**Kick-off: 75 mm indoor camera quadcopter**

An indoor flying school wants its own training craft: a small quadcopter, 75 mm from motor to motor across the diagonal, flown by radio from the picture of its own camera. The school runs the fleet and pays for every repair, and its pupils hit walls daily. We plan 100 craft a year.

**It must fit the school's stock**
- Pack: 7.4 V, 0.3 Ah, 75C, 44 x 14.6 x 13.6 mm, 17 g, XT30 plug.
- Propellers: two blades, 40 mm diameter, 35 mm pitch, 1.5 mm bore, run up to 55,000 rpm.
- Camera: 14 mm wide over its M2 side holes. Its recorder board is 29 mm square, with M2 holes 25.5 mm apart.
- Handsets: 2.4 GHz.

**Targets**
- 3.6 minutes (0.06 h) a pack at a mean draw of 28 W.
- Thrust at least twice the weight; at most 65 g with the pack.
- Ready to fly, with the pack plugged in, it fits a case compartment of 125 x 110 x 70 mm.
- The pilot can set the camera anywhere from 25 to 45 degrees upward.
- A flat wall can't touch the blades from any side.
- It keeps its pack and still flies after a 200 g stop, nose first or flat on its underside.
- Packs change by hand. A motor, or whatever carries it, changes without soldering.
- Picture on 5.8 GHz across a 40 m hall, with a 25 mW setting for the licence-free limit.
- Dry halls only.

**Cost:** aim for €200 in parts and labour without the pack, and under €5 for the part that breaks most often.

**Maker:** a small 3D-printing workshop. No single tool may cost more than €500, and one person assembles with hand tools.

The designer's answer:

## What the numbers ask for

- **Energy.** 28 W for 0.06 h is 1.68 Wh. The pack holds 7.4 x 0.3 = 2.22 Wh, so a quarter is left at landing.
- **Mass.** The pack takes 17 of the 65 g, which leaves 48 g for everything else.
- **Pack in a crash.** 0.017 kg x 9.81 x 200 = 33 N on whatever stops it.
- **Rotor unit in a flat stop.** Motor, propeller, screws and carrier weigh about 4.4 g and pull down with 8.6 N.
- **Front rings in a nose stop.** At 59 g the wall pushes with 116 N, 58 N on each ring. A free ring would see 58 x 22.35 / π = 413 N mm on 0.68 mm³, or 607 MPa; PETG breaks near 50, and the bridges can't make up a factor of twelve. So a 1 g bumper, in one piece with the frame, meets the wall 4.7 mm before the rings. Its rib runs between them to the frame's floor at the front stack screw, and even the 128 N of a 65 g craft puts only 128 / (2.7 x 5) = 9.5 MPa on it. Each ring still stops its own rotor unit. Two of the three eyes stand at the bridges, so about 2.9 N falls on the free arc: 2.9 x 22.35 / π = 21 N mm, or about 30 MPa.

## Four rotors round a 25.5 mm board pattern

A 75 mm diagonal puts the motors at ±26.5 mm. The 40 mm propellers run in rings of 21.9 mm inner radius, so the tips have 1.9 mm of air.

| Choice | Alternative | Why the alternative loses |
|---|---|---|
| Boards turned 45 degrees, screws 18.0 mm out on the craft's axes | Boards square to the craft | Each screw would stand 19.4 mm from a motor axis, inside the duct |
| Motor seats 10 mm below the rings | Seats level with the rings' underside | The hub's top is 15 mm above the seat, so the walls grow from 5 to 15 mm: 140 x 0.9 x 10 mm x 4 in PETG adds 6.4 g, and 59 g becomes 65.4 g |
| Separate snap-in motor carriers | Arms in one piece with the frame | One broken arm scraps the frame and strips the whole craft |
| Pack slung below in a holder that is also the foot | Pack on top | The camera and recorder need that place, and legs would still be needed |

The holder keeps the motor screws' heads 14.7 mm off the floor.

## Turning a 40 mm propeller at 55,000 rpm

An 1103 outrunner of 10,000 rpm/V drives each propeller directly. At 55,000 rpm it generates 5.5 V, leaving 1.9 V for losses. An 8,000 rpm/V winding would leave 0.5 V at about 2 A, or 0.25 ohm for winding, bridge and leads together.

The propeller should need about 2 mN m at that speed (estimate, to be tested). At 0.95 mN m/A plus 0.4 A idle current, that is 2.5 A. Speeding up takes 4.6 A for 4 mN m, inside the 5 A bridge. Four motors then draw 18.4 A; the pack gives 0.3 x 75 = 22.5 A, and the XT30 takes 30 A briefly.

A jammed rotor makes no wash, so the drives must be set to cut it off before the leads, winding or bridge burn. That isn't done yet, and the delay has to be tested before the craft is released.

Thrust pulls the shaft up. A clip and washer pass it to the lower of two 1.5 x 4 x 2 mm bearings.

## A carrier that snaps out

Each motor stands on a pad with three curved arms. Their tongues snap up through closed eyes outside the ring. One arm points outward, so the motor leads run inward between the other two.

In the flat stop each arm takes 2.9 N. At a 16 mm lever that is 46 N mm on a 4 x 1.6 mm section at the pad's edge (1.7 mm³), or 27 MPa. Sintered PA12 breaks near 48 MPa.

To remove a carrier, pull the motor plug, press each head 0.6 mm outward and draw the arms down.

## Holding the pack without loading the gyro

Two bands carry the pack between foam pads. A front strap stops it and a sprung lip closes the rear. As a beam on free ends, the strap sees 33 x 15 / 8 = 62 N mm at its hole, where the section is 2.3 mm³: 27 MPa. I estimate about 32 MPa at the holder's worst corner, to be tested.

The rotors shake at up to 55,000 / 60 = 917 Hz, so the flight board hangs on silicone grommets. Four feet on the holder reach round it to the frame. The screws clamp these feet hard, so the crash load passes the grommets by and their squeeze is fixed.

## Setting the camera angle

Two cheeks hold the camera, with a hoop's thin ears between. Two M2 screws clamp the angle; lugs stop it at 20 degrees and a ledge at 50. At 200 g the 2.3 g camera, with its centre of mass about 3 mm off its axis, turns with 14 N mm. With friction of 0.25 at 1.35 mm radius, each screw must clamp with 21 N, which a hand-driven M2 gives.

## Materials and processes at 100 a year

The €500 tool limit rules out moulds. Filament printing is the cheap route for the stiff pieces. Sintered nylon is kept for the two that must spring.

| Piece | Material | Process | What it asks of the shape |
|---|---|---|---|
| Duct frame | PETG | Filament, underside down | Flat underside; 0.9 mm walls of two strands; bumper filled solid |
| Motor spider (4) | PA12 | Sintered | Needs no supports, so the arms can be made bowed |
| Battery holder | PA12 | Sintered | Openings through which powder can be blown out |
| Camera mount | PETG | Filament, supports under the struts | Holes drilled, both cheeks in line |
| Camera hoop | PETG | Filament, upright with supports | Strands along the thin ears |
| Stack spacer (4), stack cap | PETG | Filament, solid | Bores drilled |
| Flight board | FR4, eight layers | Etched, placed, reflowed | Motor sockets underneath |

The main bought parts are the motors, radio, 25 to 200 mW video transmitter, capacitor, plugs, screws, washers and grommets. Dry halls allow open boards.

## Wires and the 5 V rail

Each motor has three 28 AWG leads and a keyed plug. The battery lead is 20 AWG, tied to a flanged tab, and its XT30 lies behind the rear bridge where fingers reach both halves. A 220 µF capacitor sits on the rear web. The receiver and recorder wires have loops of slack, so the recorder can be lifted and unplugged.

The 5 V loads are 0.5 A for recorder and camera, 0.3 A for the transmitter, 0.03 A for the receiver and 0.11 A for the 3.3 V rail: 0.94 A on a 1 A converter.

## Building it on four guide pins

1. Screw the motors to the spiders and snap these into the frame.
2. Lay the flight board in the holder and push the four stack screws up. The grommets grip them, so they guide what follows.
3. Lower the frame and plug in the motors.
4. Add spacers, recorder, washers, camera mount and cap, then drive the screws home.
5. Glue the capacitor. Fit the hoop with its transmitter, then the camera, receiver, propellers and pack.

## Check against the brief

| Target | Verdict |
|---|---|
| 75 mm diagonal; stock pack, propellers, camera, recorder, handsets | Met as drawn: 26.5 x 2√2 = 75 mm, 15 x 15 mm inside the bands, 1.5 mm shafts, ears 14 mm and posts 25.5 mm apart. The receiver is on 2.4 GHz, but the school must name its handsets' protocol |
| 3.6 min at 28 W | To be tested; uses 76% of the pack |
| 55,000 rpm | To be tested |
| Thrust twice the weight | To be tested; about 34 g a rotor gives 136 / 59 = 2.3 |
| 65 g | To be weighed; estimate 42 + 17 = 59 g |
| 125 x 110 x 70 mm | Met as drawn: 115 mm from the bumper to the bent battery leads, 99 mm wide, 62 mm high with the camera at 50 degrees |
| Camera 25 to 45 degrees | Met: 20 to 50 |
| Blades guarded from a flat wall | Met: the tips run 2.3 to 3.8 mm up inside closed 5 mm rings |
| 200 g stops | To be tested; nose first and square on, the bumper's rib sees 9.5 MPa and the rings about 30, where PETG breaks near 50; slightly askew, the rib may break; the sideways load on the spiders, the rest of the frame and the holder's feet is unsettled and must be worked out before release, as must fatigue from daily hits |
| Pack by hand, motor without soldering | Met: sprung lip and XT30; snap-in carrier and motor plug |
| 25 mW setting | Met as a setting (25 to 200 mW). Europe's limit is on radiated power, though, and the dipole's gain of 1.64 can make that 41 mW, so a lower step is needed |
| Picture across 40 m | To be tested |
| Cost | Not costed; filament prints, snap-in carriers, plugged motors and the absence of moulds serve it. The €200, and the €5 for a spider or the frame, whichever breaks most, need quotes |

Still open, save for the narrow foot, which I accept:
- The lens rim stands above the hoop: about 1 mm at 27 degrees, nearly 4 mm at 50. The hoop guards the camera's case, not its glass. The hoop must rise by 4 mm, for which the 70 mm high compartment has room.
- Motor leads and plugs run above their still-air ratings. The leads rely on propeller wash, and their heat has to be measured. The plugs stand 24.7 mm from the motor axes, outside the wash, and must give way to a type that carries 2.5 A.
- There is no switch or fuse; pulling the plug isolates the craft. A lead crushed in a crash could start a fire, and a fuse in the craft couldn't guard the pack's own leads, which stick out behind the rings. The instructions must have the plug pulled and all leads looked over after a hard crash; the craft still needs a fuse, and the pack's leads a guard.
- The 18 mm wide foot tips over at about 18 degrees.
- The 5 V converter has only 6% in hand; a larger one has to be chosen.
- A wall met more than about 11 degrees askew strikes a front ring before the bumper, and a hard stop there can break the frame. The bumper must reach wider.
- A wall met less askew pushes on the bumper's corner, up to 4 mm off the rib's middle. Without help from the webs the rib would bend with 116 x 4 = 464 N mm on 6.1 mm³, or 76 MPa, and break; how much the webs take has to be tested. Struts from the bumper to the outer web's ends must be added and sized.

design.py (build123d, millimetres) builds the pieces and their assembly, and ends with product, the parts list, where each made piece names the folder of its shop programs. Its other words: bodies: what moves as one, the first standing still; joins: how the copies of a body hold; joints: a tree, each at 0 in the pose drawn; holds_by: the pair that keeps a setting, or hand, or load; flexible: thin and springy; stops: copies that meet at the end of a range; cables: drawn only; order: each copy with the way it comes from, and how far; show: about six seconds of the product at work; in_place: wound, tied or threaded where it sits; yearly: how many are made in a year; spec: the ratings, loads, sizes and flows of such a product; drives: what moves each axis; balances: it walks, flies, swims or balances. Part 1 of 2:

FILE: design.py
"""75 mm ducted FPV quadcopter. The nose points to -y; it stands on its battery holder."""
import math

from build123d import *


# Layout
MOTOR_XY = 26.5
STACK_PITCH = 25.5  # whoop board pattern, 25.5 x 25.5, M2
STACK_TURN = 45
POST_OUT = STACK_PITCH / math.sqrt(2)
FRONT_POST, LEFT_POST, REAR_POST, RIGHT_POST = POSTS = [(0, -POST_OUT), (POST_OUT, 0), (0, POST_OUT), (-POST_OUT, 0)]
M2, M2_PITCH, M2_CLEAR = 2, 0.4, 2.2
PRINT_PLAY, LEAD_IN = 0.2, 0.3

# Duct frame
FRAME_Z = 27
DUCT_R, DUCT_WALL, DUCT_H = 22.8, 0.9, 5
SIDE_WEBS, END_WEBS = (24, 35.7), (27, 37)  # inner and outer web of each bridge, from the middle
WEB_BLEND = 3
RIB_W, RIB_H, RIB_FROM, RIB_TO = 0.9, 1, 22, 68
POST_D, BOSS_H = 5.5, 3
POST_HOLE, FLOOR_IN = 2.4, 18
EYE_W, EYE_H = 6.4, 2.2
LEDGE_GAP, LEDGE_T, LEDGE_RAMP_H, EYE_PLAY = 3.3, 0.6, 1.4, 0.3  # inside each eye
DOUBLER_W, DOUBLER_FROM, DOUBLER_TO = 1.5, 81, 96
BUMPER_Y, BUMPER_W, BUMPER_RIB_W = 54, 8, 2.7  # the rib leaves the spiders' heads room to spring

# Motor spider
SEAT_Z = 17
PAD_D, PAD_T = 13.6, 1.5
PAD_RELIEF_D = 3.5
MOTOR_PCD, MOTOR_SCREW, MOTOR_SCREW_PITCH, MOTOR_SCREW_L, MOTOR_SCREW_CLEAR = 6.6, 1.4, 0.3, 3, 1.6  # 3 x M1.4 on a 6.6 circle
ARMS, ARM_W, TONGUE_T = 3, 4, 1
ARM_BOW_R, ARM_BOW, ARM_KNEE_R = 22.5, 54, 4  # of the underside
EAR_W, EAR_H = 6, 1.4
HEAD_W, HEAD_TIP_W, HEAD_L, HEAD_LEAN = 4.3, 2, 4, 15  # the head leans 6 degrees more on the sprung arm
ARM_T, ARM_PRELOAD = 1.6, 0.8  # each arm is drawn this far into the ring that it presses on

# Motor, 1103 outrunner with 9 teeth and 12 poles
BELL_R, BELL_TOP, BELL_RIM_Z, BELL_RIM_W, SPOKES, SPOKE_W = 6.9, 9.7, 7, 1.1, 5, 1.2
SHAFT_D = 1.5
BASE_R, BASE_T, TUBE_R, TUBE_TOP = 4.7, 1.6, 2.5, 6.8
STATOR_R, STATOR_Z, STATOR_H, TEETH, TOOTH_W, YOKE_R, SHOE_R = 5.5, 3.4, 3, 9, 0.9, 3.1, 5
POLES, AIR_GAP, MAGNET_R, FLUX_RING_Z = 12, 0.25, 6.5, 2
BEARING_D, BEARING_W, RACE_R = 4, 2, 1.1  # 681XZZ, 1.5 x 4 x 2
BEARING_Z = (0.6, TUBE_TOP - BEARING_W)
WASHER_T, CLIP_T, GROOVE_D = 0.2, 0.3, 1.1

# Propeller
PROP_R, PROP_PITCH = 20, 35
HUB_D, HUB_H, HUB_HOLE_D, HUB_HOLES_APART = 8.6, 5.3, 2.1, 5
PROP_BORE = SHAFT_D - 0.011  # a push fit as sold
BLADE_ROWS = [  # along the blade, leading edge, trailing edge, leading edge under the hub's top, thickness
    (3, 2.6, -0.5, 0.2, 0.8), (6.5, 4.7, -0.8, 0.4, 0.75), (10.5, 6.5, -0.7, 0.8, 0.7),
    (13.5, 6.3, -0.8, 1, 0.6), (16.5, 4.7, -1.4, 1.1, 0.5), (20, 2.7, -2.7, 1.2, 0.4)]
ROTORS = {  # side, end, hand (1 turns anticlockwise from above), angle of the blades, angle of the spokes
    "rear right": (-1, 1, -1, 91, 0), "front right": (-1, -1, 1, 4, -17),
    "rear left": (1, 1, 1, 48, 26), "front left": (1, -1, -1, 112, -8)}

# Flight board, under the frame on grommets
BOARD_W, BOARD_T, BOARD_Z, BOARD_HOLE, BOARD_EAR_R, BOARD_BLEND = 30, 1, 23.5, 3, 3, 1
GROMMET_D, GROMMET_Z = 4.5, 21.3  # as squeezed between the battery holder and the frame
SOCKET_OUT, SOCKET_PIN_OUT, SOCKET_PITCH, SOCKET_HOLE = 12.8, 13.25, 1.25, 0.5  # Molex PicoBlade
SOCKET, PLUG, PLUG_PROUD, PLUG_GRIP = (3.2, 5.5, 4.2), (2.3, 4.3, 3.9), 0.6, 0.04
POWER_PADS, POWER_HOLE = {"+": (12.9, 8.2), "-": (8.2, 12.9)}, 1.2
BOOT_BUTTON_AT, BOOT_WAY_D = (11.2, -8.1), 3
WIRE_PADS = {
    "recorder 5V": (-13.6, -8.8), "recorder GND": (-13.6, -7.4), "recorder video": (-11.5, -8.1),
    "transmitter 5V": (-8.8, 13.6), "transmitter GND": (-13.6, 7.4), "transmitter video": (-13.6, 8.8), "transmitter control": (-7.4, 13.6),
    "receiver 5V": (13.6, -8.8), "receiver GND": (13.6, -7.4), "receiver signal": (11.5, -8.1)}

# Stack above the frame
SPACER_H = 4.5
RECORDER_W, RECORDER_T = 29, 1
RECORDER_Z = FRAME_Z + BOSS_H + SPACER_H
RECORDER_TOP = RECORDER_Z + RECORDER_T
STACK_WASHER_D, STACK_WASHER_H = 4, 1.5
STACK_SCREW_L, STACK_SCREW_PITCH, STACK_SCREW_HEAD, PILOT_D = 22, 0.7, (3.6, 1.4), 1.7  # 2 mm thread-forming screws
RECORDER_SOCKET_AT = (-11.5, 0)
CAP_AF, CAP_H = 4.2, 5.6
RECEIVER, RECEIVER_AT, RECEIVER_CASE_H = (10, 8.5, 0.9), (10.3, -1.4), 1.6
TAPE_W, TAPE_T = 7, 1
AERIAL_D = 0.8

# Camera mount, from its underside
MOUNT_Z = RECORDER_TOP + STACK_WASHER_H
MOUNT_BOSS_D, MOUNT_BOSS_H, BAR_W, BAR_H, REAR_BAR_Y = 4.4, 4.2, 2, 2.4, -2.4
MOUNT_POSTS = [FRONT_POST, LEFT_POST, RIGHT_POST]
CHEEK_IN, CHEEK_T, CHEEK_FRONT, CHEEK_STEP, CHEEK_REAR = 7.8, 1.4, -18.6, -12.5, -4.8
CHEEK_H, CHEEK_REAR_H, FINGER_H, STRUT_D, STRUT_Y = 14.8, 11.6, 1, 2.1, -7.6
LUG_IN, LUG_T, LUG_H = 3, 3, 6.8

# Camera and hoop, from the tilt axis
TILT_Y, TILT_Z = -15, 49.5
TILT = 27
TILT_LOW, TILT_HIGH = 20, 50
CAMERA_W, CAMERA_BOSS_D = 14, 3.8  # nano camera, 14 wide over its bosses, M2 side holes
CASE_W, CASE_H, CASE_R, CASE_BACK, CASE_FRONT, NOSE = 13, 13.6, 2.2, 4, 0.5, 4
CASE_WALL, CAMERA_THREAD_L, CAMERA_SCREW_L = 0.8, 3.3, 5
LOCK_RING_D, LOCK_RING_T, LENS_NECK_D, BARREL_D, BARREL_L, LENS_OUT, GLASS_D, BEZEL_D = 11, 1.5, 8, 9.8, 4.6, 12.4, 2.4, 4
HOOP_FRONT, HOOP_W, HOOP_SPRING, HOOP_IN, HOOP_OUT = CHEEK_STEP + PRINT_PLAY - TILT_Y, 4.4, 4.2, (7, 3.4), (8.8, 4.4)
HOOP_EAR_R, HOOP_BACK, HOOP_BACK_T, HOOP_BACK_Z = 2.9, 8.5, 1.6, (-6, 3.4)
WEB_BEHIND, WEB_CLEAR = 1, 0.4
CAMERA_CABLE_X, CAMERA_CABLE_Z, CAMERA_CABLE_D = 3, 4.2, 1.8
NOTCH_W, NOTCH_FLOOR, STOP_W, STOP_X = 3, -3.8, 4, -1

# Video transmitter and antenna
TRANSMITTER, TRANSMITTER_X, TRANSMITTER_TOP = (10.5, 0.8, 14), -3.6, 55.6
TRANSMITTER_Y = TILT_Y + HOOP_BACK + HOOP_BACK_T + TAPE_T
ANTENNA_FOOT, ANTENNA_RISE, ANTENNA_YAW, FERRULE_L = (3.4, TRANSMITTER[1], -1.8), 21, 8, 3.4
SHIELD_T, SHIELD_DROP, SHIELD_H = 1.6, 3, 10
SWITCH, SWITCH_AT, BUTTON_D, BUTTON_H = (2.4, 2.2, 1.6), (-3.4, 0, -0.3), 1.4, 0.5
TIE_W, TIE_T, TIE_HEAD = 1.8, 0.8, (3.2, 3, 2.6)
TRANSMITTER_TIE_X, TIE_GROOVE = -4.4, 0.6

# Battery, holder and supply
HOLDER_W, HOLDER_H, HOLDER_WALL, HOLDER_SIDE = 18, 17.8, 1.4, 1.5
BAND_IN, BAND_OUT, STRAP_H, STRAP_HOLE_D = 14, 21, 11.6, 4.5
BAND_CORNER, BAND_MOUTH = 0.8, 0.6
SPINE_T, REAR_ROOF_T, ROOF_RING_D, GUSSET_IN, GUSSET_SLANT, USB_WINDOW_D = 2.3, 1.8, 19.4, 8, 55, 15
HOLDER_BOSS_D, HOLDER_SEAT_T, SCREW_WAY_D = 5.9, 2.2, 3.9
FOOT_R, FOOT_ARC, BOARD_CLEAR = 5, 190, 0.7
SHELF_FROM, LATCH_ROOT, LATCH_W, LATCH_T, LATCH_SLOT, LIP_H, LIP_LAND, LIP_RAMP = 7.5, 10.5, 7.4, 1, 0.6, 2, 1.2, 30
BATTERY, FOAM_PAD = (13.6, 44, 14.6), (1, 5, 10)  # the pack squeezes each pad by a third
BATTERY_Y = HOLDER_WALL - BAND_OUT
XT30, XT30_PITCH, XT30_Y, XT30_Z, CUP_D, CUP_L, XT30_GRIP_L = (10.2, 7.7, 5.2), 5, 40, 19.1, 2, 2.6, 6  # Amass XT30U
POWER_WIRE_D, POWER_CORE_D, WRAP_T = 1.6, 0.9, 0.3  # 20 AWG
TAB_W, TAB_T, TAB_FROM, TAB_END, TAB_FLANGE, TIE_Y = 6.8, 2.6, 20, 27, 1.2, 25.2
CAN_D, CAN_L, CAN_AT, CAN_LEAN = 6.3, 11, (0, 37.6, 33.8), (36, -16)
CAN_LEG_D, CAN_LEG_PITCH, CAN_LEG_Y, CAN_LEG_END, GLUE_R = 0.5, 2.5, 38.6, 29, 3.7

BOTTOM = (Align.CENTER, Align.CENTER, Align.MIN)
TOP = (Align.CENTER, Align.CENTER, Align.MAX)
OUTWARD = (Align.MIN, Align.CENTER)
UPSIDE_DOWN = Rot(180, 0, 0)


def motor_places(z=0):
    """Each motor's axis, with x pointing away from the middle of the craft."""
    return [Location((side * MOTOR_XY, end * MOTOR_XY, z), (0, 0, math.degrees(math.atan2(end, side)))) for side, end, *_ in ROTORS.values()]


def on_stack(u, v, z):
    """A point of the turned boards, in the craft's frame."""
    return Vector(u, v, z).rotate(Axis.Z, STACK_TURN)


def tilted(ahead, up, angle):
    """A point of the camera, as (y, z) from the tilt axis, with the camera raised by angle."""
    a = math.radians(angle)
    return -ahead * math.cos(a) + up * math.sin(a), ahead * math.sin(a) + up * math.cos(a)


# ---------------------------------------------------------------- made pieces

def make_duct_frame():
    ducts = motor_places()
    half = DUCT_WALL / 2
    ledge = DUCT_R + LEDGE_T
    bar = ledge + TONGUE_T + EYE_PLAY
    with BuildPart() as way:
        # The way of a spider's tongue: the head rides up two ramps, then springs back over the ledges with its neck between them
        with BuildSketch(Plane.XZ):
            Polygon((DUCT_R, 0), (bar + LEAD_IN, 0), (bar, LEAD_IN), (bar, EYE_H - LEAD_IN), (bar + LEAD_IN, EYE_H), (ledge, EYE_H), (ledge, LEDGE_RAMP_H), align=None)
        extrude(amount=EYE_W / 2 - DUCT_WALL, both=True)
        with Locations((DUCT_R, 0)):
            Box(LEDGE_T, LEDGE_GAP, EYE_H, align=(*OUTWARD, Align.MIN))
    with BuildPart() as frame:
        # Four rings, tied by two webs in each bridge
        with BuildSketch() as walls:
            with Locations(*ducts):
                Circle(DUCT_R)
            Rectangle(2 * (SIDE_WEBS[1] + half), 2 * MOTOR_XY)
            Rectangle(2 * MOTOR_XY, 2 * (END_WEBS[1] + half))
            fillet([v for v in walls.vertices() if min(abs(v.X), abs(v.Y)) < MOTOR_XY / 2], WEB_BLEND)
            with BuildSketch(mode=Mode.SUBTRACT):
                Rectangle(2 * (SIDE_WEBS[0] - half), 2 * (END_WEBS[0] - half))
                with GridLocations(sum(SIDE_WEBS), 0, 2, 1):
                    Rectangle(SIDE_WEBS[1] - SIDE_WEBS[0] - DUCT_WALL, MOTOR_XY)
                with GridLocations(0, sum(END_WEBS), 1, 2):
                    Rectangle(MOTOR_XY, END_WEBS[1] - END_WEBS[0] - DUCT_WALL)
                with Locations(*ducts):
                    Circle(DUCT_R, mode=Mode.SUBTRACT)
        extrude(amount=DUCT_H)
        # Foot ribs that run out of the bridges along the rings, and doublers where the rings leave the floors
        for width, height, first, last in ((RIB_W, RIB_H, RIB_FROM, RIB_TO), (DOUBLER_W, EYE_H, DOUBLER_FROM, DOUBLER_TO)):
            with BuildSketch():
                for duct in ducts:
                    for hand in (1, -1):
                        with BuildLine(duct):
                            CenterArc((0, 0), DUCT_R, hand * (45 + first), hand * (last - first))
                        trace(line_width=2 * width)
            extrude(amount=height)
        # Floors and bosses of the stack posts
        with BuildSketch():
            with GridLocations(FLOOR_IN + SIDE_WEBS[0], 0, 2, 1):
                Rectangle(SIDE_WEBS[0] - FLOOR_IN, MOTOR_XY / 2)
            with GridLocations(0, FLOOR_IN + END_WEBS[0], 1, 2):
                Rectangle(MOTOR_XY / 2, END_WEBS[0] - FLOOR_IN)
        extrude(amount=EYE_H)
        with Locations(*POSTS):
            Cylinder(POST_D / 2, BOSS_H, align=BOTTOM)
            with Locations(UPSIDE_DOWN):
                CounterSinkHole(POST_HOLE / 2, POST_HOLE / 2 + LEAD_IN, counter_sink_angle=90)
        # Bumper: its nose meets a wall before the rings do, and its rib takes the push between them to the front post, low under the spacer
        for height, start in ((BOSS_H, POST_OUT + POST_D / 2 - DUCT_WALL), (DUCT_H, POST_OUT + POST_D / 2 + PRINT_PLAY)):
            with BuildSketch(), Locations((0, -BUMPER_Y)):
                Rectangle(BUMPER_RIB_W, BUMPER_Y - start, align=(Align.CENTER, Align.MIN))
                Rectangle(BUMPER_W, BUMPER_Y - END_WEBS[1], align=(Align.CENTER, Align.MIN))
            extrude(amount=height)
        with BuildSketch():
            with Locations(*ducts), PolarLocations(DUCT_R - DUCT_WALL, ARMS):
                Rectangle(bar - DUCT_R + 2 * DUCT_WALL, EYE_W, align=OUTWARD)
        extrude(amount=EYE_H)
        with Locations(*ducts), PolarLocations(0, ARMS):
            add(way.part, mode=Mode.SUBTRACT)
        # Bores
        with Locations(*ducts):
            Cylinder(DUCT_R - DUCT_WALL, DUCT_H, align=BOTTOM, mode=Mode.SUBTRACT)
    return frame.part


def make_motor_spider():
    """Pad and three sprung arms, from the pad's underside. Each tongue snaps up through an eye. The ears under the eye take the
    thrust, and its bar stops the arm from spreading; the head over its ledges takes a landing, which draws the neck harder against the ring."""
    ring = FRAME_Z - SEAT_Z + PAD_T
    bow, lean = math.radians(ARM_BOW), math.radians(HEAD_LEAN)
    inner = DUCT_R - ARM_PRELOAD
    outer = inner + TONGUE_T
    root = outer - ARM_BOW_R * math.sin(bow) - ARM_KNEE_R * (1 - math.sin(bow))
    hook = ring + EYE_H + PRINT_PLAY
    head = Vector(math.sin(lean), math.cos(lean)) * HEAD_L
    with BuildPart() as arm:
        # Side view: the arm thins from the pad to the knee
        with BuildSketch(Plane.XZ):
            with BuildLine():
                under = JernArc((root, 0), (1, 0), ARM_BOW_R, ARM_BOW)
                knee = JernArc(under @ 1, under % 1, ARM_KNEE_R, 90 - ARM_BOW)
                inside = JernArc(knee @ 1 - (TONGUE_T, 0), (0, -1), ARM_KNEE_R - TONGUE_T, ARM_BOW - 90)
                ThreePointArc((root, PAD_T), under @ 0.5 + (under % 0.5).rotate(Axis.Z, 90) * ARM_T, inside @ 1)
                Polyline((root, PAD_T), (0, PAD_T), (0, 0), (root, 0))
                Polyline(knee @ 1, (outer, hook), head + (outer, hook), head + (inner + LEAD_IN, hook), 0.75 * head + (inner, hook), (inner, hook), inside @ 0)
            make_face()
        extrude(amount=EAR_W / 2, both=True)
        # Outline: ears, neck and arrow head
        with BuildSketch(Plane.YZ):
            neck = LEDGE_GAP - PRINT_PLAY
            side = [(ARM_W, 0), (ARM_W, ring - 2 * EAR_H), (EAR_W, ring - EAR_H), (EAR_W, ring), (neck, ring), (neck, hook),
                    (HEAD_W, hook), (HEAD_W, hook + TONGUE_T), (HEAD_TIP_W, hook + head.Y)]
            Polygon(*[(w / 2, z) for w, z in side], *[(-w / 2, z) for w, z in reversed(side)], align=None)
        extrude(amount=outer + HEAD_L, mode=Mode.INTERSECT)
    with BuildPart() as spider:
        Cylinder(PAD_D / 2, PAD_T, align=BOTTOM)
        with PolarLocations(0, ARMS):
            add(arm.part)
        Hole(PAD_RELIEF_D / 2)
        with PolarLocations(MOTOR_PCD / 2, ARMS):
            Hole(MOTOR_SCREW_CLEAR / 2)
    return spider.part


def make_stack_spacer():
    with BuildPart() as spacer:
        Cylinder(POST_D / 2, SPACER_H, align=BOTTOM)
        Hole(M2_CLEAR / 2)
        chamfer(spacer.edges().filter_by(GeomType.CIRCLE), LEAD_IN)
    return spacer.part


def make_stack_cap():
    """Takes the rear stack screw, where the camera mount has no boss"""
    with BuildPart() as cap:
        with BuildSketch():
            RegularPolygon(CAP_AF / 2, 6, major_radius=False)
        extrude(amount=CAP_H)
        with Locations(UPSIDE_DOWN):
            CounterSinkHole(PILOT_D / 2, PILOT_D / 2 + LEAD_IN, counter_sink_angle=90)
    return cap.part


def make_camera_mount():
    with BuildPart() as mount:
        # Base: a bar from the front post to each side post, and a cross bar
        with BuildSketch():
            for post in (LEFT_POST, RIGHT_POST):
                middle = (Vector(post) + Vector(FRONT_POST)) / 2
                SlotCenterPoint(middle, post, BAR_W)
            with Locations((0, REAR_BAR_Y)):
                Rectangle(2 * (POST_OUT + REAR_BAR_Y), BAR_W)
        extrude(amount=BAR_H)
        with Locations(*MOUNT_POSTS):
            Cylinder(MOUNT_BOSS_D / 2, MOUNT_BOSS_H, align=BOTTOM)
        # Cheeks, each braced to its side post; the hoop's foot drops between the step and the finger
        with BuildPart(mode=Mode.PRIVATE) as cheek:
            with BuildSketch(Plane.YZ.offset(CHEEK_IN)) as outline:
                finger, finger_top = TILT_Y + HOOP_FRONT + HOOP_W + PRINT_PLAY, CHEEK_REAR_H + FINGER_H
                Polygon((CHEEK_FRONT, 0), (REAR_BAR_Y, 0), (REAR_BAR_Y, BAR_H), (CHEEK_REAR, BAR_H), (CHEEK_REAR, finger_top), (finger, finger_top),
                        (finger, CHEEK_REAR_H), (CHEEK_STEP, CHEEK_REAR_H), (CHEEK_STEP, CHEEK_H), (CHEEK_FRONT, CHEEK_H), align=None)
                chamfer(outline.vertices().group_by(Axis.X)[0].sort_by(Axis.Y)[0], 1.5)
                fillet(outline.vertices().group_by(Axis.Y)[-1] + outline.vertices().group_by(Axis.Y)[-2], 0.8)
            extrude(amount=CHEEK_T)
            chamfer(cheek.faces().sort_by(Axis.X)[0].edges().sort_by(Axis.Z)[-1], LEAD_IN)
            head = Vector(CHEEK_IN + CHEEK_T / 2, STRUT_Y, CHEEK_REAR_H - STRUT_D / 2 - 0.2)
            foot = Vector(POST_OUT - BAR_W / 2, -BAR_W / 4, MOUNT_BOSS_H - STRUT_D / 2 - 0.15)
            with BuildSketch(Plane(head, z_dir=foot - head)):
                Circle(STRUT_D / 2)
            extrude(amount=(foot - head).length)
            split(bisect_by=Plane.YZ.offset(CHEEK_IN))
            # Lug that stops the camera's lower edge at its lowest tilt
            with BuildSketch(Plane.YZ.offset(CHEEK_IN)):
                y, z = tilted(-CASE_BACK, -CASE_H / 2, TILT_LOW)
                y, z = TILT_Y + y, TILT_Z - MOUNT_Z + z
                lip = y + (LUG_H - z) * math.tan(math.radians(TILT_LOW))
                Polygon((y, 0), (y + LUG_T, 0), (y + LUG_T, LUG_H), (lip, LUG_H), (y, z), align=None)
            extrude(amount=LUG_IN - CHEEK_IN)
        add(cheek.part)
        mirror(cheek.part, Plane.YZ)
        with Locations(Plane.YZ), Locations((TILT_Y, TILT_Z - MOUNT_Z)):
            Cylinder(M2_CLEAR / 2, 2 * (CHEEK_IN + CHEEK_T), mode=Mode.SUBTRACT)
        with Locations(*MOUNT_POSTS), Locations(UPSIDE_DOWN):
            CounterSinkHole(PILOT_D / 2, PILOT_D / 2 + LEAD_IN, counter_sink_angle=90)
    return mount.part


def make_camera_hoop():
    """Guard over the camera. Its ears are the tilt's friction faces; it carries the upper tilt stop and the transmitter."""
    foot = MOUNT_Z + CHEEK_REAR_H - TILT_Z
    rear, low, high = HOOP_BACK + HOOP_BACK_T, *HOOP_BACK_Z
    inside, outside = CASE_W / 2 + PRINT_PLAY, CHEEK_IN - PRINT_PLAY
    with BuildPart() as hoop:
        # Arch
        with BuildSketch(Plane.XZ.offset(-HOOP_FRONT)) as crown:
            with Locations((0, HOOP_SPRING)):
                Ellipse(*HOOP_OUT)
                Rectangle(2 * HOOP_OUT[0], HOOP_OUT[1] * 2, align=(Align.CENTER, Align.MAX), mode=Mode.SUBTRACT)
                Rectangle(2 * HOOP_OUT[0], HOOP_SPRING - foot, align=(Align.CENTER, Align.MAX))
        extrude(amount=-HOOP_W)
        with BuildPart(mode=Mode.SUBTRACT):
            with BuildSketch(Plane.XZ.offset(-HOOP_FRONT)):
                with Locations((0, HOOP_SPRING)):
                    Ellipse(*HOOP_IN)
                    Rectangle(2 * HOOP_IN[0], HOOP_SPRING - foot, align=(Align.CENTER, Align.MAX))
            extrude(amount=-HOOP_W)
            # The web left under the crown stiffens it against a landing on its back
            with BuildSketch(Plane.YZ):
                lip, heel = (tilted(-behind, CASE_H / 2 + WEB_CLEAR, TILT_LOW) for behind in (WEB_BEHIND, 2 * CASE_BACK))
                Polygon((HOOP_FRONT, HOOP_SPRING + HOOP_IN[1] - WEB_CLEAR), lip, heel, (heel[0], CASE_H), (HOOP_FRONT, CASE_H), align=None)
            extrude(amount=HOOP_IN[0], both=True, mode=Mode.SUBTRACT)
        # Side walls, clear of the camera and the cheeks. Only the ears' round pads touch, and the ears spring to suit
        with BuildPart(mode=Mode.PRIVATE) as side:
            with BuildSketch(Plane.YZ.offset(inside)):
                Circle(HOOP_EAR_R)
                Polygon((0, -HOOP_EAR_R), (HOOP_BACK, low), (rear, low), (rear, high), (HOOP_FRONT, high), (0, HOOP_EAR_R), align=None)
            extrude(amount=outside - inside)
            with Locations(Plane.YZ.offset(outside)):
                Cone(HOOP_EAR_R, HOOP_EAR_R - 2 * LEAD_IN, CHEEK_IN - outside, align=BOTTOM)
            # The camera's boss slides in from the front and stops in line with the hole
            with BuildSketch(Plane.YZ.offset(inside)):
                SlotCenterPoint((-HOOP_EAR_R, 0), (0, 0), CAMERA_BOSS_D + PRINT_PLAY)
            extrude(amount=CAMERA_W / 2 - inside, mode=Mode.SUBTRACT)
            with Locations(Plane.YZ):
                Cylinder(M2_CLEAR / 2, 2 * CHEEK_IN, mode=Mode.SUBTRACT)
        add(side.part)
        mirror(side.part, Plane.YZ)
        # Back wall, with a notch in which the camera's cable has room to bend at the highest tilt
        with BuildSketch(Plane.XZ.offset(-HOOP_BACK)):
            with Locations((0, low)):
                Rectangle(2 * inside, high - low, align=(Align.CENTER, Align.MIN))
            with Locations((CAMERA_CABLE_X, high)):
                SlotOverall(2 * (high - NOTCH_FLOOR), NOTCH_W, rotation=90, mode=Mode.SUBTRACT)
        extrude(amount=-HOOP_BACK_T)
        # Groove for the transmitter's tie
        with Locations((TRANSMITTER_TIE_X, HOOP_BACK, low)):
            Box(TIE_W + PRINT_PLAY, TIE_GROOVE, high - low, align=(Align.CENTER, Align.MIN, Align.MIN), mode=Mode.SUBTRACT)
        # Ledge that stops the camera at its highest tilt
        with BuildSketch(Plane.YZ.offset(STOP_X)):
            upper, lower = tilted(-CASE_BACK, CASE_H / 2, TILT_HIGH), tilted(-CASE_BACK, CASE_H / 2 - 1.5, TILT_HIGH)
            Polygon(upper, lower, (HOOP_BACK, lower[1] - HOOP_BACK + lower[0]), (HOOP_BACK, upper[1]), align=None)
        extrude(amount=STOP_W / 2, both=True)
    return hoop.part


def make_battery_holder():
    """Carries the pack and is the landing foot. The stack screws draw its four feet hard against the frame, past the flight board's grommets."""
    inner_w, inner_h = HOLDER_W - 2 * HOLDER_SIDE, HOLDER_H - 2 * HOLDER_WALL
    roof, boss, lip = HOLDER_H - HOLDER_WALL, HOLDER_BOSS_D / 2, BATTERY_Y + BATTERY[1] + PRINT_PLAY
    with BuildPart() as foot:
        # A half cup that takes the grommet and reaches round the board's ear
        nest, wall, shelf = GROMMET_D / 2 + PRINT_PLAY, BOARD_EAR_R + BOARD_CLEAR, BOARD_Z - BOARD_CLEAR
        root = GROMMET_Z - HOLDER_SEAT_T / 2
        with BuildSketch(Plane.XZ.rotated((0, 0, -FOOT_ARC / 2))):
            Polygon((nest, root), (boss, root), (FOOT_R, root + FOOT_R - boss), (FOOT_R, FRAME_Z), (wall + LEAD_IN, FRAME_Z), (wall, FRAME_Z - LEAD_IN),
                    (wall, shelf), (nest + LEAD_IN, shelf), (nest, shelf - LEAD_IN), align=None)
        revolve(axis=Axis.Z, revolution_arc=FOOT_ARC)
        with BuildSketch(Plane.XY.offset(shelf)), Locations((-POST_OUT, 0)):
            RectangleRounded(BOARD_W + 2 * BOARD_CLEAR, BOARD_W + 2 * BOARD_CLEAR, BOARD_EAR_R, rotation=STACK_TURN)
        extrude(amount=FRAME_Z - shelf, mode=Mode.SUBTRACT)
    with BuildPart() as holder:
        # Two bands round the pack, their mouths to the rear. Their thick roofs take the pack's push in a crash
        for mouth, height in ((-BAND_IN, roof + SPINE_T), (BAND_OUT, roof + REAR_ROOF_T)):
            with BuildPart() as band:
                with BuildSketch(Plane.XZ.offset(-mouth)), Locations((0, HOLDER_H / 2)):
                    with Locations((0, (height - HOLDER_H) / 2)):
                        RectangleRounded(HOLDER_W, height, HOLDER_WALL)
                    RectangleRounded(inner_w, inner_h, BAND_CORNER, mode=Mode.SUBTRACT)
                extrude(amount=BAND_OUT - BAND_IN)
                chamfer(band.faces().sort_by(Axis.Y)[-1].inner_wires()[0].edges(), BAND_MOUTH)
        # Front strap: the pack's stop
        with BuildSketch(Plane.XZ.offset(BAND_OUT)):
            with Locations((0, HOLDER_H / 2)):
                Rectangle(inner_w, STRAP_H)
                Circle(STRAP_HOLE_D / 2, mode=Mode.SUBTRACT)
        extrude(amount=-HOLDER_WALL)
        # Roof: a cross between the four posts with a window under the USB socket, and gussets to the bands
        with BuildSketch(Plane.XY.offset(roof)) as cross:
            Rectangle(HOLDER_BOSS_D, 2 * POST_OUT)
            SlotCenterToCenter(2 * POST_OUT, HOLDER_BOSS_D)
            Circle(ROOF_RING_D / 2)
            fillet(cross.vertices().filter_by(lambda v: math.isclose(math.hypot(v.X, v.Y), ROOF_RING_D / 2) and v.X * v.Y), SPINE_T)
        extrude(amount=SPINE_T)
        for end, thickness in ((-1, SPINE_T), (1, REAR_ROOF_T)):
            with BuildSketch(Plane.XY.offset(roof + BAND_MOUTH)), Locations((0, end * (BAND_IN + GUSSET_IN) / 2)):
                Trapezoid(HOLDER_W - 2 * HOLDER_WALL, BAND_IN - GUSSET_IN, GUSSET_SLANT, rotation=90 + end * 90)
            extrude(amount=thickness - BAND_MOUTH)
        Cylinder(USB_WINDOW_D / 2, GROMMET_Z, align=BOTTOM, mode=Mode.SUBTRACT)
        # A notch through which a pin reaches the flight board's boot button
        with Locations(on_stack(*BOOT_BUTTON_AT, roof)):
            Cylinder(BOOT_WAY_D / 2, SPINE_T, align=BOTTOM, mode=Mode.SUBTRACT)
        # Bosses and feet at the four posts
        with BuildSketch(Plane.XY.offset(HOLDER_H)), Locations(*POSTS):
            Circle(boss)
        extrude(amount=GROMMET_Z - HOLDER_H)
        with PolarLocations(POST_OUT, len(POSTS)):
            add(foot.part)
        # Tab to which the battery lead is tied; a flange keeps the tie on
        with Locations((0, TAB_FROM, XT30_Z)):
            Box(TAB_W, TAB_END - TAB_FROM, TAB_T, align=(Align.CENTER, Align.MIN, Align.CENTER))
        with Locations((0, TAB_END, XT30_Z)):
            Box(TAB_W, TAB_FLANGE, TAB_T + 2 * (TIE_T + PRINT_PLAY), align=(Align.CENTER, Align.MIN, Align.CENTER))
        # A shelf before the rear band keeps the pack level on its way in
        with Locations((0, SHELF_FROM)):
            Box(inner_w, BAND_IN - SHELF_FROM, HOLDER_WALL, align=(Align.CENTER, Align.MIN, Align.MIN))
        # Latch: a tongue cut free of the shelf. The pack presses its undercut lip down, and a finger on the ramp lets the pack out
        with Locations((0, LATCH_ROOT)):
            Box(LATCH_W + 2 * LATCH_SLOT, BAND_OUT - LATCH_ROOT, HOLDER_WALL, align=(Align.CENTER, Align.MIN, Align.MIN), mode=Mode.SUBTRACT)
        with BuildSketch(Plane.YZ):
            tip, under = lip + LIP_LAND + LIP_H / math.tan(math.radians(LIP_RAMP)), HOLDER_WALL - LATCH_T
            Polygon((LATCH_ROOT, under), (tip, under), (tip, HOLDER_WALL), (lip + LIP_LAND, HOLDER_WALL + LIP_H), (lip, HOLDER_WALL + LIP_H),
                    (lip + LEAD_IN, HOLDER_WALL), (LATCH_ROOT, HOLDER_WALL), align=None)
        extrude(amount=LATCH_W / 2, both=True)
        # A straight way from below for each screw and its driver; the heads lie 1.3 inside the roof
        with Locations(*POSTS):
            Cylinder(SCREW_WAY_D / 2, GROMMET_Z - HOLDER_SEAT_T, align=BOTTOM, mode=Mode.SUBTRACT)
            with Locations(Location((0, 0, GROMMET_Z - HOLDER_SEAT_T)) * UPSIDE_DOWN):
                CounterSinkHole(POST_HOLE / 2, POST_HOLE / 2 + LEAD_IN / 2, HOLDER_SEAT_T, counter_sink_angle=90)
    return holder.part


def make_flight_board():
    with BuildPart() as board:
        with BuildSketch():
            RectangleRounded(BOARD_W, BOARD_W, (BOARD_W - STACK_PITCH) / 2)
            with GridLocations(STACK_PITCH, STACK_PITCH, 2, 2):
                Circle(BOARD_EAR_R)
        extrude(amount=BOARD_T)
        fillet(board.edges().filter_by(Axis.Z).filter_by(lambda e: math.isclose(max(abs(e.center().X), abs(e.center().Y)), BOARD_W / 2)), BOARD_BLEND)
        with GridLocations(STACK_PITCH, STACK_PITCH, 2, 2):
            Hole(BOARD_HOLE / 2)
        with PolarLocations(SOCKET_PIN_OUT, len(ROTORS)), GridLocations(0, SOCKET_PITCH, 1, 3):
            Hole(SOCKET_HOLE / 2)
        with Locations(*POWER_PADS.values()):
            Hole(POWER_HOLE / 2)
    return board.part


# ---------------------------------------------------------------- bought: motor and propeller

def turned(*profile):
    """A solid of revolution about z from (radius, z) points."""
    with BuildPart() as piece:
        with BuildSketch(Plane.XZ):
            Polygon(*profile, align=None)
        revolve(axis=Axis.Z)
    return piece.part


def ring(inner, outer, low, high):
    return turned((inner, low), (outer, low), (outer, high), (inner, high))


def make_motor_base():
    seat, land = BEARING_D / 2, BEARING_D / 2 - 0.3
    low, high = BEARING_Z[0] + BEARING_W, BEARING_Z[1]
    with BuildPart() as base:
        add(turned((seat, 0), (BASE_R, 0), (BASE_R, BASE_T), (TUBE_R, BASE_T), (TUBE_R, TUBE_TOP), (seat, TUBE_TOP), (seat, high), (land, high), (land, low), (seat, low)))
        with PolarLocations(MOTOR_PCD / 2, ARMS):
            Hole(MOTOR_SCREW / 2)
    return base.part


def make_motor_stator():
    with BuildPart() as stator:
        with BuildSketch(Plane.XY.offset(STATOR_Z)):
            Circle(STATOR_R)
            Circle(SHOE_R, mode=Mode.SUBTRACT)
            with PolarLocations(STATOR_R, TEETH, 180 / TEETH):
                Rectangle(2, TOOTH_W, mode=Mode.SUBTRACT)
            with PolarLocations(0, TEETH):
                Rectangle(SHOE_R + 0.1, TOOTH_W, align=OUTWARD)
            Circle(YOKE_R)
            Circle(TUBE_R, mode=Mode.SUBTRACT)
        extrude(amount=STATOR_H)
    return stator.part


def make_motor_winding():
    build = 0.6
    with BuildPart() as coil:
        with BuildSketch(Plane.YZ.offset(YOKE_R)), Locations((0, STATOR_Z + STATOR_H / 2)):
            SlotOverall(STATOR_H + 3 * build, TOOTH_W + 2 * build, rotation=90)
            Rectangle(TOOTH_W, STATOR_H, mode=Mode.SUBTRACT)
        extrude(amount=SHOE_R - YOKE_R - 0.2)
    with BuildPart() as winding:
        add(ring(YOKE_R + 0.2, YOKE_R + 0.8, STATOR_Z - 2 * build, STATOR_Z - build))
        with PolarLocations(0, TEETH):
            add(coil.part)
    return winding.part


def make_motor_bell():
    bore, rim, boss = SHAFT_D / 2, BELL_R - BELL_RIM_W, 3.6
    with BuildPart() as bell:
        add(turned((bore, TUBE_TOP), (RACE_R, TUBE_TOP), (RACE_R, 7.6), (2.4, 7.6), (2.4, 8.6), (boss, 8.6), (rim, 7.3), (rim, BELL_RIM_Z),
                   (BELL_R, BELL_RIM_Z), (BELL_R, 7.7), (rim, 8), (boss, BELL_TOP), (bore, BELL_TOP)))
        with BuildSketch():
            Circle(rim)
            Circle(boss, mode=Mode.SUBTRACT)
            with PolarLocations(0, SPOKES):
                Rectangle(BELL_R, SPOKE_W, align=OUTWARD, mode=Mode.SUBTRACT)
        extrude(amount=BELL_TOP, mode=Mode.SUBTRACT)
    return bell.part


def make_motor_flux_ring():
    return ring(MAGNET_R, BELL_R, FLUX_RING_Z, BELL_RIM_Z)


def make_motor_magnet():
    with BuildPart() as magnet:
        with BuildSketch(Plane.XZ), Locations((STATOR_R + AIR_GAP, STATOR_Z)):
            Rectangle(MAGNET_R - STATOR_R - AIR_GAP, STATOR_H, align=Align.MIN)
        revolve(axis=Axis.Z, revolution_arc=0.8 * 360 / POLES)
    return magnet.part


def make_motor_shaft():
    r, groove, top = SHAFT_D / 2, BEARING_Z[0] - WASHER_T, BELL_TOP + HUB_H
    return turned((0, -0.3), (r, -0.3), (r, groove - CLIP_T), (GROOVE_D / 2, groove - CLIP_T), (GROOVE_D / 2, groove), (r, groove), (r, top - 0.15), (r - 0.15, top), (0, top))


def make_bearing_outer_ring():
    return ring(RACE_R + 0.05, BEARING_D / 2, 0, BEARING_W)


def make_bearing_inner_ring():
    return ring(SHAFT_D / 2, RACE_R, 0, BEARING_W)


def make_motor_washer():
    return ring(SHAFT_D / 2, RACE_R, BEARING_Z[0] - WASHER_T, BEARING_Z[0])


def make_motor_clip():
    with BuildPart() as clip:
        with BuildSketch(Plane.XY.offset(BEARING_Z[0] - WASHER_T)):
            Circle(1.4)
            Circle(GROOVE_D / 2, mode=Mode.SUBTRACT)
            Rectangle(2, 0.8 * GROOVE_D, align=OUTWARD, mode=Mode.SUBTRACT)
        extrude(amount=-CLIP_T)
    return clip.part


def make_propeller(hand):
    """Two swept blades of constant pitch, and the roots of a trimmed second pair."""
    with BuildPart() as blade:
        for x, lead, trail, drop, thick in BLADE_ROWS:
            fall = PROP_PITCH * (math.atan2(lead, x) - math.atan2(trail, x)) / (2 * math.pi)
            nose, tail = Vector(hand * lead, HUB_H - drop), Vector(hand * trail, HUB_H - drop - fall)
            up = (nose - tail).normalized().rotate(Axis.Z, hand * 90)
            with BuildSketch(Plane.YZ.offset(x)):
                with BuildLine():
                    ThreePointArc(nose, (nose + tail) / 2 + up * 0.8 * thick, tail)
                    ThreePointArc(nose, (nose + tail) / 2 - up * 0.2 * thick, tail)
                make_face()
        loft()
        Cylinder(PROP_R, HUB_H, align=BOTTOM, mode=Mode.INTERSECT)
    with BuildPart() as root:
        add(blade.part)
        Cylinder(HUB_D / 2 + 0.4, HUB_H, align=BOTTOM, mode=Mode.INTERSECT)
    with BuildPart() as propeller:
        Cylinder(HUB_D / 2, HUB_H, align=BOTTOM)
        with PolarLocations(0, 2):
            add(blade.part)
        with PolarLocations(0, 2, 90):
            add(root.part)
        Hole(PROP_BORE / 2)
        with PolarLocations(HUB_HOLES_APART / 2, 2, 90 if hand > 0 else 0):
            Hole(HUB_HOLE_D / 2)
    return propeller.part


# ---------------------------------------------------------------- bought: fasteners

def pan_screw(d, length, head_d, head_h):
    with BuildPart() as screw:
        Cylinder(head_d / 2, head_h, align=BOTTOM)
        fillet(screw.edges().sort_by(Axis.Z)[-1], head_h / 2)
        Cylinder(d / 2, length, align=TOP)
        chamfer(screw.edges().sort_by(Axis.Z)[0], d / 10)
        with Locations((0, 0, head_h)), PolarLocations(0, 2, angular_range=180):
            Box(d, d / 4, 0.6 * head_h, align=TOP, mode=Mode.SUBTRACT)
    return screw.part


def make_motor_screw():
    return pan_screw(MOTOR_SCREW, MOTOR_SCREW_L, 2.6, 0.8)


def make_camera_screw():
    return pan_screw(M2, CAMERA_SCREW_L, 4, 1.6)


def make_stack_screw():
    return pan_screw(M2, STACK_SCREW_L, *STACK_SCREW_HEAD)


def make_grommet():
    r, neck, low, high = GROMMET_D / 2, BOARD_HOLE / 2, BOARD_Z - GROMMET_Z, FRAME_Z - GROMMET_Z
    return turned((M2 / 2, 0), (r - 0.4, 0), (r, 0.4), (r, low), (neck, low), (neck, low + BOARD_T), (r, low + BOARD_T), (r, high - 0.4), (r - 0.4, high), (M2 / 2, high))


def make_stack_washer():
    return ring(M2_CLEAR / 2, STACK_WASHER_D / 2, 0, STACK_WASHER_H)


# ---------------------------------------------------------------- bought: camera and radio

def make_camera():
    with BuildPart() as case:
        with BuildSketch(Plane.XZ.offset(-CASE_BACK)):
            RectangleRounded(CASE_W, CASE_H, CASE_R)
        extrude(amount=CASE_BACK + CASE_FRONT)
        with BuildSketch(Plane.XZ.offset(CASE_FRONT)):
            RectangleRounded(CASE_W, CASE_H, CASE_R)
        with BuildSketch(Plane.XZ.offset(NOSE)):
            RectangleRounded(LOCK_RING_D + 0.4, LOCK_RING_D + 0.4, LOCK_RING_D / 2)
        loft()
        with Locations(Plane.YZ):
            Cylinder(CAMERA_BOSS_D / 2, CAMERA_W)
        chamfer([face.outer_wire().edge() for face in case.faces().filter_by(lambda f: math.isclose(abs(f.center().X), CAMERA_W / 2))], LEAD_IN)
        with BuildSketch(Plane.XZ.offset(-CASE_BACK)):
            RectangleRounded(CASE_W - 2 * CASE_WALL, CASE_H - 2 * CASE_WALL, CASE_R - CASE_WALL)
        extrude(amount=2 * CASE_WALL, mode=Mode.SUBTRACT)
        with Locations(Plane.XZ.offset(CASE_FRONT)):
            Cylinder(LENS_NECK_D / 2, NOSE, align=BOTTOM, mode=Mode.SUBTRACT)
            Cylinder(3, CASE_FRONT + CASE_BACK, align=TOP, mode=Mode.SUBTRACT)
        with Locations(Plane.YZ.offset(CAMERA_W / 2), Plane.ZY.offset(CAMERA_W / 2)):
            Hole(M2 / 2, CAMERA_THREAD_L)
    return case.part


def make_camera_sensor_board():
    with BuildPart() as board:
        with BuildSketch(Plane.XZ.offset(-CASE_BACK)):
            RectangleRounded(CASE_W - 2 * CASE_WALL, CASE_H - 2 * CASE_WALL, CASE_R - CASE_WALL)
        extrude(amount=CASE_WALL)
        with Locations(Plane.XZ.offset(CASE_WALL - CASE_BACK)):
            Box(5.5, 4.5, 0.7, align=BOTTOM)
    return board.part


def make_camera_lens():
    """M8 lens with its knurled lock ring, along z from the tilt axis."""
    neck, barrel, back = LENS_NECK_D / 2, BARREL_D / 2, LENS_OUT - BARREL_L
    with BuildPart() as lens:
        add(turned((GLASS_D / 2, CASE_FRONT), (neck, CASE_FRONT), (neck, back), (barrel, back), (barrel, LENS_OUT - 0.4), (barrel - 0.4, LENS_OUT),
                   (barrel - 0.9, LENS_OUT), (barrel - 1.1, LENS_OUT - 0.4), (BEZEL_D / 2 + 0.2, LENS_OUT - 0.7), (BEZEL_D / 2, LENS_OUT - 0.3),
                   (BEZEL_D / 2 - 0.3, LENS_OUT - 0.3), (GLASS_D / 2, LENS_OUT - 0.7)))
        with BuildSketch(Plane.XY.offset(NOSE)):
            Circle(LOCK_RING_D / 2)
            Circle(neck, mode=Mode.SUBTRACT)
            with PolarLocations(LOCK_RING_D / 2, 32):
                Circle(0.3, mode=Mode.SUBTRACT)
        extrude(amount=LOCK_RING_T)
    return lens.part


def make_camera_glass():
    r, rim = GLASS_D / 2, LENS_OUT - 0.7
    with BuildPart() as glass:
        with BuildSketch(Plane.XZ):
            with BuildLine():
                Polyline((0, rim + 0.5), (0, CASE_FRONT), (r, CASE_FRONT), (r, rim))
                TangentArc((0, rim + 0.5), (r, rim), tangent=(1, 0))
            make_face()
        revolve(axis=Axis.Z)
    return glass.part


def make_recorder_board():
    with BuildPart() as board:
        with BuildSketch():
            RectangleRounded(RECORDER_W, RECORDER_W, RECORDER_W / 2 - STACK_PITCH / 2)
            with GridLocations(STACK_PITCH, STACK_PITCH, 2, 2):
                Circle(MOUNT_BOSS_D / 2)
                Circle(M2_CLEAR / 2, mode=Mode.SUBTRACT)
        extrude(amount=RECORDER_T)
        # Underneath: the harness's socket, processor, memory and the camera cable's socket
        with Locations(RECORDER_SOCKET_AT):
            add(socket_housing())
        with Locations((-3, 0)):
            Box(11, 11, 1.2, align=TOP)
        with Locations((7, 0)):
            Box(5, 8, 1, align=TOP)
        with Locations((RECORDER_W / 2 - 0.5, 0.5, RECORDER_T)):
            Box(3, 7, 2.2, align=TOP)
    return board.part


def make_recorder_card_cage():
    with BuildPart() as cage:
        with Locations((3.6, -9.9)):
            Box(11.6, 7.4, 1.3, align=BOTTOM)
        with Locations((3.6, -10.3, 0.15)):
            Box(11.1, 7.4, 1, align=BOTTOM, mode=Mode.SUBTRACT)
        with Locations((3.6, -11.8, 1)):
            Box(8, 0.7, 1, align=BOTTOM, mode=Mode.SUBTRACT)
    return cage.part


def make_recorder_shield():
    with BuildPart() as shield:
        with Locations((9, 6.7)):
            Box(9.5, 6.4, 1.8, align=BOTTOM)
        chamfer(shield.edges().group_by(Axis.Z)[-1], 0.3)
    return shield.part


def make_receiver():
    with BuildPart() as board:
        Box(*RECEIVER, align=BOTTOM)
    return board.part


def make_receiver_cover():
    with BuildPart() as cover:
        with Locations((0, 0.3, RECEIVER[2])):
            Box(RECEIVER[0], RECEIVER[1] - 0.6, RECEIVER_CASE_H, align=BOTTOM)
        chamfer(cover.edges().group_by(Axis.Z)[-1], 0.2)
    return cover.part


def make_tape():
    with BuildPart() as tape:
        Box(TAPE_W, TAPE_W, TAPE_T, align=TOP)
    return tape.part


def bent_wire(d, points, first, last=None):
    with BuildPart() as wire:
        with BuildLine() as way:
            Spline(*points, tangents=(first, last or Vector(points[-1]) - Vector(points[-2])))
        with BuildSketch(Plane(points[0], z_dir=first)):
            Circle(d / 2)
        sweep(path=way.line)
    return wire.part


RECEIVER_Z = RECORDER_TOP + TAPE_T


def make_left_aerial():
    start = on_stack(RECEIVER_AT[0] + 2.6, RECEIVER_AT[1] - RECEIVER[1] / 2, RECEIVER_Z + RECEIVER[2] / 2)
    return bent_wire(AERIAL_D, [start, (14.4, 3.4, 39), (14.1, 1.4, 44), (12, -0.6, 49), (8, -2.6, 52.8), (3.4, -4.8, 56.4), (-1.6, -5.4, 57.4)], on_stack(0, -1, 0))


def make_right_aerial():
    start = on_stack(RECEIVER_AT[0] - RECEIVER[0] / 2, RECEIVER_AT[1], RECEIVER_Z + RECEIVER[2] / 2)
    return bent_wire(AERIAL_D, [start, (1, 1.6, 37), (-6, 2, 37.6), (-12.5, 0.8, 40.5), (-15, -0.6, 45.2), (-15, 1.4, 48.2), (-14.3, 3.8, 49.4), (-14.5, 5.4, 50.6)], on_stack(-1, 0, 0))


def make_video_transmitter():
    """From the middle of the top edge of its taped face."""
    w, t, h = TRANSMITTER
    with BuildPart() as board:
        with BuildSketch(Plane.XZ):
            RectangleRounded(w, h, 0.8, align=(Align.CENTER, Align.MAX))
        extrude(amount=-t)
    return board.part


def make_transmitter_switch():
    """Steps through the channels and powers."""
    with BuildPart() as case:
        Box(*SWITCH, align=(Align.CENTER, Align.MAX, Align.MAX))
        with Locations((0, -SWITCH[1] / 2)):
            Hole(BUTTON_D / 2, BUTTON_H)
    return case.part


def make_transmitter_button():
    with BuildPart() as button:
        with Locations((0, -SWITCH[1] / 2)):
            Cylinder(BUTTON_D / 2, 2 * BUTTON_H)
        fillet(button.edges().sort_by(Axis.Z)[-1], BUTTON_H / 2)
    return button.part


def make_transmitter_tie():
    """Round the transmitter and the hoop's back wall, from the transmitter's origin"""
    _, t, h = TRANSMITTER
    wall, low, high = TIE_GROOVE - HOOP_BACK_T - TAPE_T, *(TILT_Z + z - TRANSMITTER_TOP for z in HOOP_BACK_Z)
    with BuildPart() as tie:
        with BuildSketch(Plane.YZ):
            held = Polygon((0, -h), (t, -h), (t + SHIELD_T, -SHIELD_DROP - SHIELD_H), (t + SHIELD_T, -SHIELD_DROP), (t, 0), (0, 0), (wall, high), (wall, low), align=None)
            offset(amount=TIE_T)
            add(held, mode=Mode.SUBTRACT)
        extrude(amount=TIE_W / 2, both=True)
        with Locations(Plane.ZX.offset(t + SHIELD_T)), Locations((-SHIELD_DROP - SHIELD_H / 2, 0)):
            Box(*TIE_HEAD, align=BOTTOM, rotation=(0, 0, 90))
    return tie.part


ANTENNA_PLACE = Location(ANTENNA_FOOT) * Rot(0, 0, ANTENNA_YAW) * Rot(ANTENNA_RISE - 90, 0, 0)


def make_transmitter_shield():
    w, t, _ = TRANSMITTER
    with BuildPart() as shield:
        with Locations(ANTENNA_PLACE), Locations((0, 0, FERRULE_L)):
            Cylinder(1.6, 2 * FERRULE_L, align=TOP)
        split(bisect_by=Plane.ZX.offset(t))
        with Locations((0, t, -SHIELD_DROP)):
            Box(w - 1, SHIELD_T, SHIELD_H, align=(Align.CENTER, Align.MIN, Align.MAX))
    return shield.part


def make_video_antenna():
    with BuildPart() as antenna:
        with BuildSketch(Plane.XZ) as profile:
            Polygon((0, 0), (1.9, 0), (1.9, -0.5), (2.5, -0.5), (2.2, 1), (2.3, 2.8), (2.05, 3.4), (2.1, 5.6), (1.3, 8.2), (1.3, 11.6), (1.45, 13.8), (0, 13.8), align=None)
            fillet(profile.vertices().filter_by(lambda v: v.X > 0 and v.Y > 0), 0.8)
        revolve(axis=Axis.Z)
    return antenna.part


TAPE_ENDS = Vector(4.8, 3.5, 52.1), Vector(6.8, 9.6, 50.6)


def make_cable_tape():
    return ring(CAMERA_CABLE_D / 2, CAMERA_CABLE_D / 2 + 0.2, 0, (TAPE_ENDS[1] - TAPE_ENDS[0]).length)


# ---------------------------------------------------------------- bought: supply and plugs

def socket_housing():
    """Hangs under its board; a rib keys the plug."""
    with BuildPart() as socket:
        Box(*SOCKET, align=TOP)
        with Locations((0, 0, -SOCKET[2])):
            Box(*PLUG[:2], PLUG[2] - PLUG_PROUD, align=BOTTOM, mode=Mode.SUBTRACT)
            with Locations((PLUG[0] / 2, 0)):
                Box(0.6, 0.8, PLUG[2] - PLUG_PROUD, align=BOTTOM)
    return socket.part

def make_motor_socket():
    with BuildPart() as socket:
        add(socket_housing())
        with Locations((SOCKET_PIN_OUT - SOCKET_OUT, 0)), GridLocations(0, SOCKET_PITCH, 1, 3):
            Cylinder(0.2, BOARD_T + 0.6, align=BOTTOM)
    return socket.part


def make_motor_plug():
    with BuildPart() as plug:
        Box(PLUG[0], PLUG[1] + PLUG_GRIP, PLUG[2], align=BOTTOM)
        with Locations((PLUG[0] / 2, 0)):
            Box(0.6, 0.8, PLUG[2], align=BOTTOM, mode=Mode.SUBTRACT)
    return plug.part


def make_recorder_plug():
    return make_motor_plug()


def xt30_outline(inset):
    with BuildSketch() as outline:
        Rectangle(XT30[0] - 2 * inset, XT30[2] - 2 * inset)
        fillet(outline.vertices().group_by(Axis.X)[0], XT30[2] / 2 - inset - 0.2)
    return outline.sketch


def make_power_plug():
    """The craft's half, mouth toward +z."""
    with BuildPart() as plug:
        extrude(xt30_outline(0), XT30[1])
        with BuildSketch(Plane.XY.offset(XT30[1])):
            add(xt30_outline(0.6))
            with GridLocations(XT30_PITCH, 0, 2, 1):
                Circle(1, mode=Mode.SUBTRACT)
        extrude(amount=-5, mode=Mode.SUBTRACT)
        with GridLocations(XT30_PITCH, 0, 2, 1):
            Cylinder(CUP_D / 2, CUP_L, align=TOP)
    return plug.part


def make_battery_plug():
    with BuildPart() as plug:
        extrude(xt30_outline(0), XT30_GRIP_L)
        with BuildSketch():
            add(xt30_outline(0.6))
            with GridLocations(XT30_PITCH, 0, 2, 1):
                Circle(1, mode=Mode.SUBTRACT)
        extrude(amount=-4.8)
        with Locations((0, 0, XT30_GRIP_L)), GridLocations(XT30_PITCH, 0, 2, 1):
            Cylinder(CUP_D / 2, CUP_L / 2, align=BOTTOM)
    return plug.part


def make_power_lead(pole):
    pad = on_stack(*POWER_PADS[pole], BOARD_Z)
    side = math.copysign(1, pad.X)
    cup = Vector(side * XT30_PITCH / 2, XT30_Y - CUP_L, XT30_Z)
    tied = [(side * (TAB_W + POWER_WIRE_D) / 2, y, XT30_Z) for y in (TAB_FROM, TAB_END + TAB_FLANGE)]
    with BuildPart() as lead:
        with BuildLine() as way:
            Spline(pad, tied[0], tangents=((0, 0, -1), (0, 1, 0)), tangent_scalars=(1.1, 1.1))
            Line(*tied)
            Spline(tied[1], cup, tangents=((0, 1, 0), (0, 1, 0)))
        with BuildSketch(Plane(pad)):
            Circle(POWER_WIRE_D / 2)
        sweep(path=way.line)
        with Locations(pad):
            Cylinder(POWER_CORE_D / 2, BOARD_T + 0.4, align=BOTTOM)
    return lead.part


def make_cable_tie():
    with BuildPart() as tie:
        with BuildSketch(Plane.XZ):
            SlotOverall(TAB_W + 2 * (POWER_WIRE_D + TIE_T), TAB_T + 2 * TIE_T)
            SlotOverall(TAB_W + 2 * POWER_WIRE_D, TAB_T, mode=Mode.SUBTRACT)
        extrude(amount=TIE_W / 2, both=True)
        with Locations((0, 0, TAB_T / 2)):
            Box(*TIE_HEAD, align=BOTTOM)
    return tie.part


def make_terminal_tape():
    """Covers the plug's solder cups."""
    with BuildPart() as tape:
        with BuildSketch(Plane.XZ):
            SlotCenterToCenter(XT30_PITCH, CUP_D + 2 * WRAP_T)
            SlotCenterToCenter(XT30_PITCH, CUP_D, mode=Mode.SUBTRACT)
        extrude(amount=CUP_L)
    return tape.part


def make_foam_pad():
    with BuildPart() as foam:
        Box(*FOAM_PAD)
    return foam.part


CAN_PLACE = Rot(CAN_LEAN[0], 0, 0) * Rot(0, CAN_LEAN[1], 0)
SLEEVE_T = 0.15


def can_leg(side):
    """The ends of a leg, which turns down behind the frame's rear web."""
    return (CAN_PLACE * Pos(side * CAN_LEG_PITCH / 2, 0)).position, Vector(side * CAN_LEG_PITCH / 2, CAN_LEG_Y - CAN_AT[1], CAN_LEG_END - CAN_AT[2])


def make_capacitor():
    with BuildPart() as can:
        with Locations(CAN_PLACE):
            Cylinder(CAN_D / 2 - SLEEVE_T, CAN_L, align=BOTTOM)
            with Locations((0, 0, CAN_L)), PolarLocations(0, 2, angular_range=180):
                Box(3.6, 0.2, 0.1, align=TOP, mode=Mode.SUBTRACT)  # vent score
        down = -Plane(CAN_PLACE).z_dir
        for side in (1, -1):
            root, end = can_leg(side)
            add(bent_wire(CAN_LEG_D, [root - down * CAN_LEG_D, end], down, (0, 0, -1)))
    return can.part


def make_capacitor_glue():
    """A bead astride the frame's rear web, in which the can's foot and its legs are bedded."""
    with BuildPart() as bead:
        Sphere(GLUE_R)
        split(bisect_by=Plane.ZX.offset(END_WEBS[1] - DUCT_WALL - CAN_AT[1]))
        with Locations((0, END_WEBS[1] - CAN_AT[1], FRAME_Z + DUCT_H - CAN_AT[2])):
            Box(2 * GLUE_R, DUCT_WALL, DUCT_H, align=TOP, mode=Mode.SUBTRACT)
        with Locations(CAN_PLACE):
            Cylinder(CAN_D / 2, CAN_L, align=BOTTOM, mode=Mode.SUBTRACT)
        add(make_capacitor(), mode=Mode.SUBTRACT)
    return bead.part


def make_capacitor_sleeve():
    r, inner = CAN_D / 2, CAN_D / 2 - SLEEVE_T
    return turned((inner, 0), (r, 0), (r, CAN_L - 0.1), (r - 0.1, CAN_L + SLEEVE_T), (r - 0.5, CAN_L + SLEEVE_T), (r - 0.5, CAN_L), (inner, CAN_L))


def make_battery():
    with BuildPart() as pack:
        Box(*BATTERY, align=(Align.CENTER, Align.MIN, Align.MIN))
        fillet(pack.edges(), 1.2)
    return pack.part


# ---------------------------------------------------------------- assembly

SEATS = motor_places(SEAT_Z)
BELLS = [Location((side * MOTOR_XY, end * MOTOR_XY, SEAT_Z), (0, 0, spokes)) for side, end, _, _, spokes in ROTORS.values()]
SOCKETS = [Location((0, 0, BOARD_Z), seat.orientation) * Pos(SOCKET_OUT, 0) for seat in SEATS]
CAMERA_PLACE = Location((0, TILT_Y, TILT_Z), (-TILT, 0, 0))
TRANSMITTER_PLACE = Pos(TRANSMITTER_X, TRANSMITTER_Y, TRANSMITTER_TOP)
RECORDER_PLUG = Rot(0, 0, STACK_TURN) * Pos(*RECORDER_SOCKET_AT, RECORDER_Z - SOCKET[2] - PLUG_PROUD)
RECEIVER_PLACE = Rot(0, 0, STACK_TURN) * Pos(*RECEIVER_AT, RECEIVER_Z)


def propeller_places(hand):
    return [Location((side * MOTOR_XY, end * MOTOR_XY, SEAT_Z + BELL_TOP), (0, 0, blades)) for side, end, h, blades, _ in ROTORS.values() if h == hand]


def copies(piece, places):
    return [place * piece for place in places]
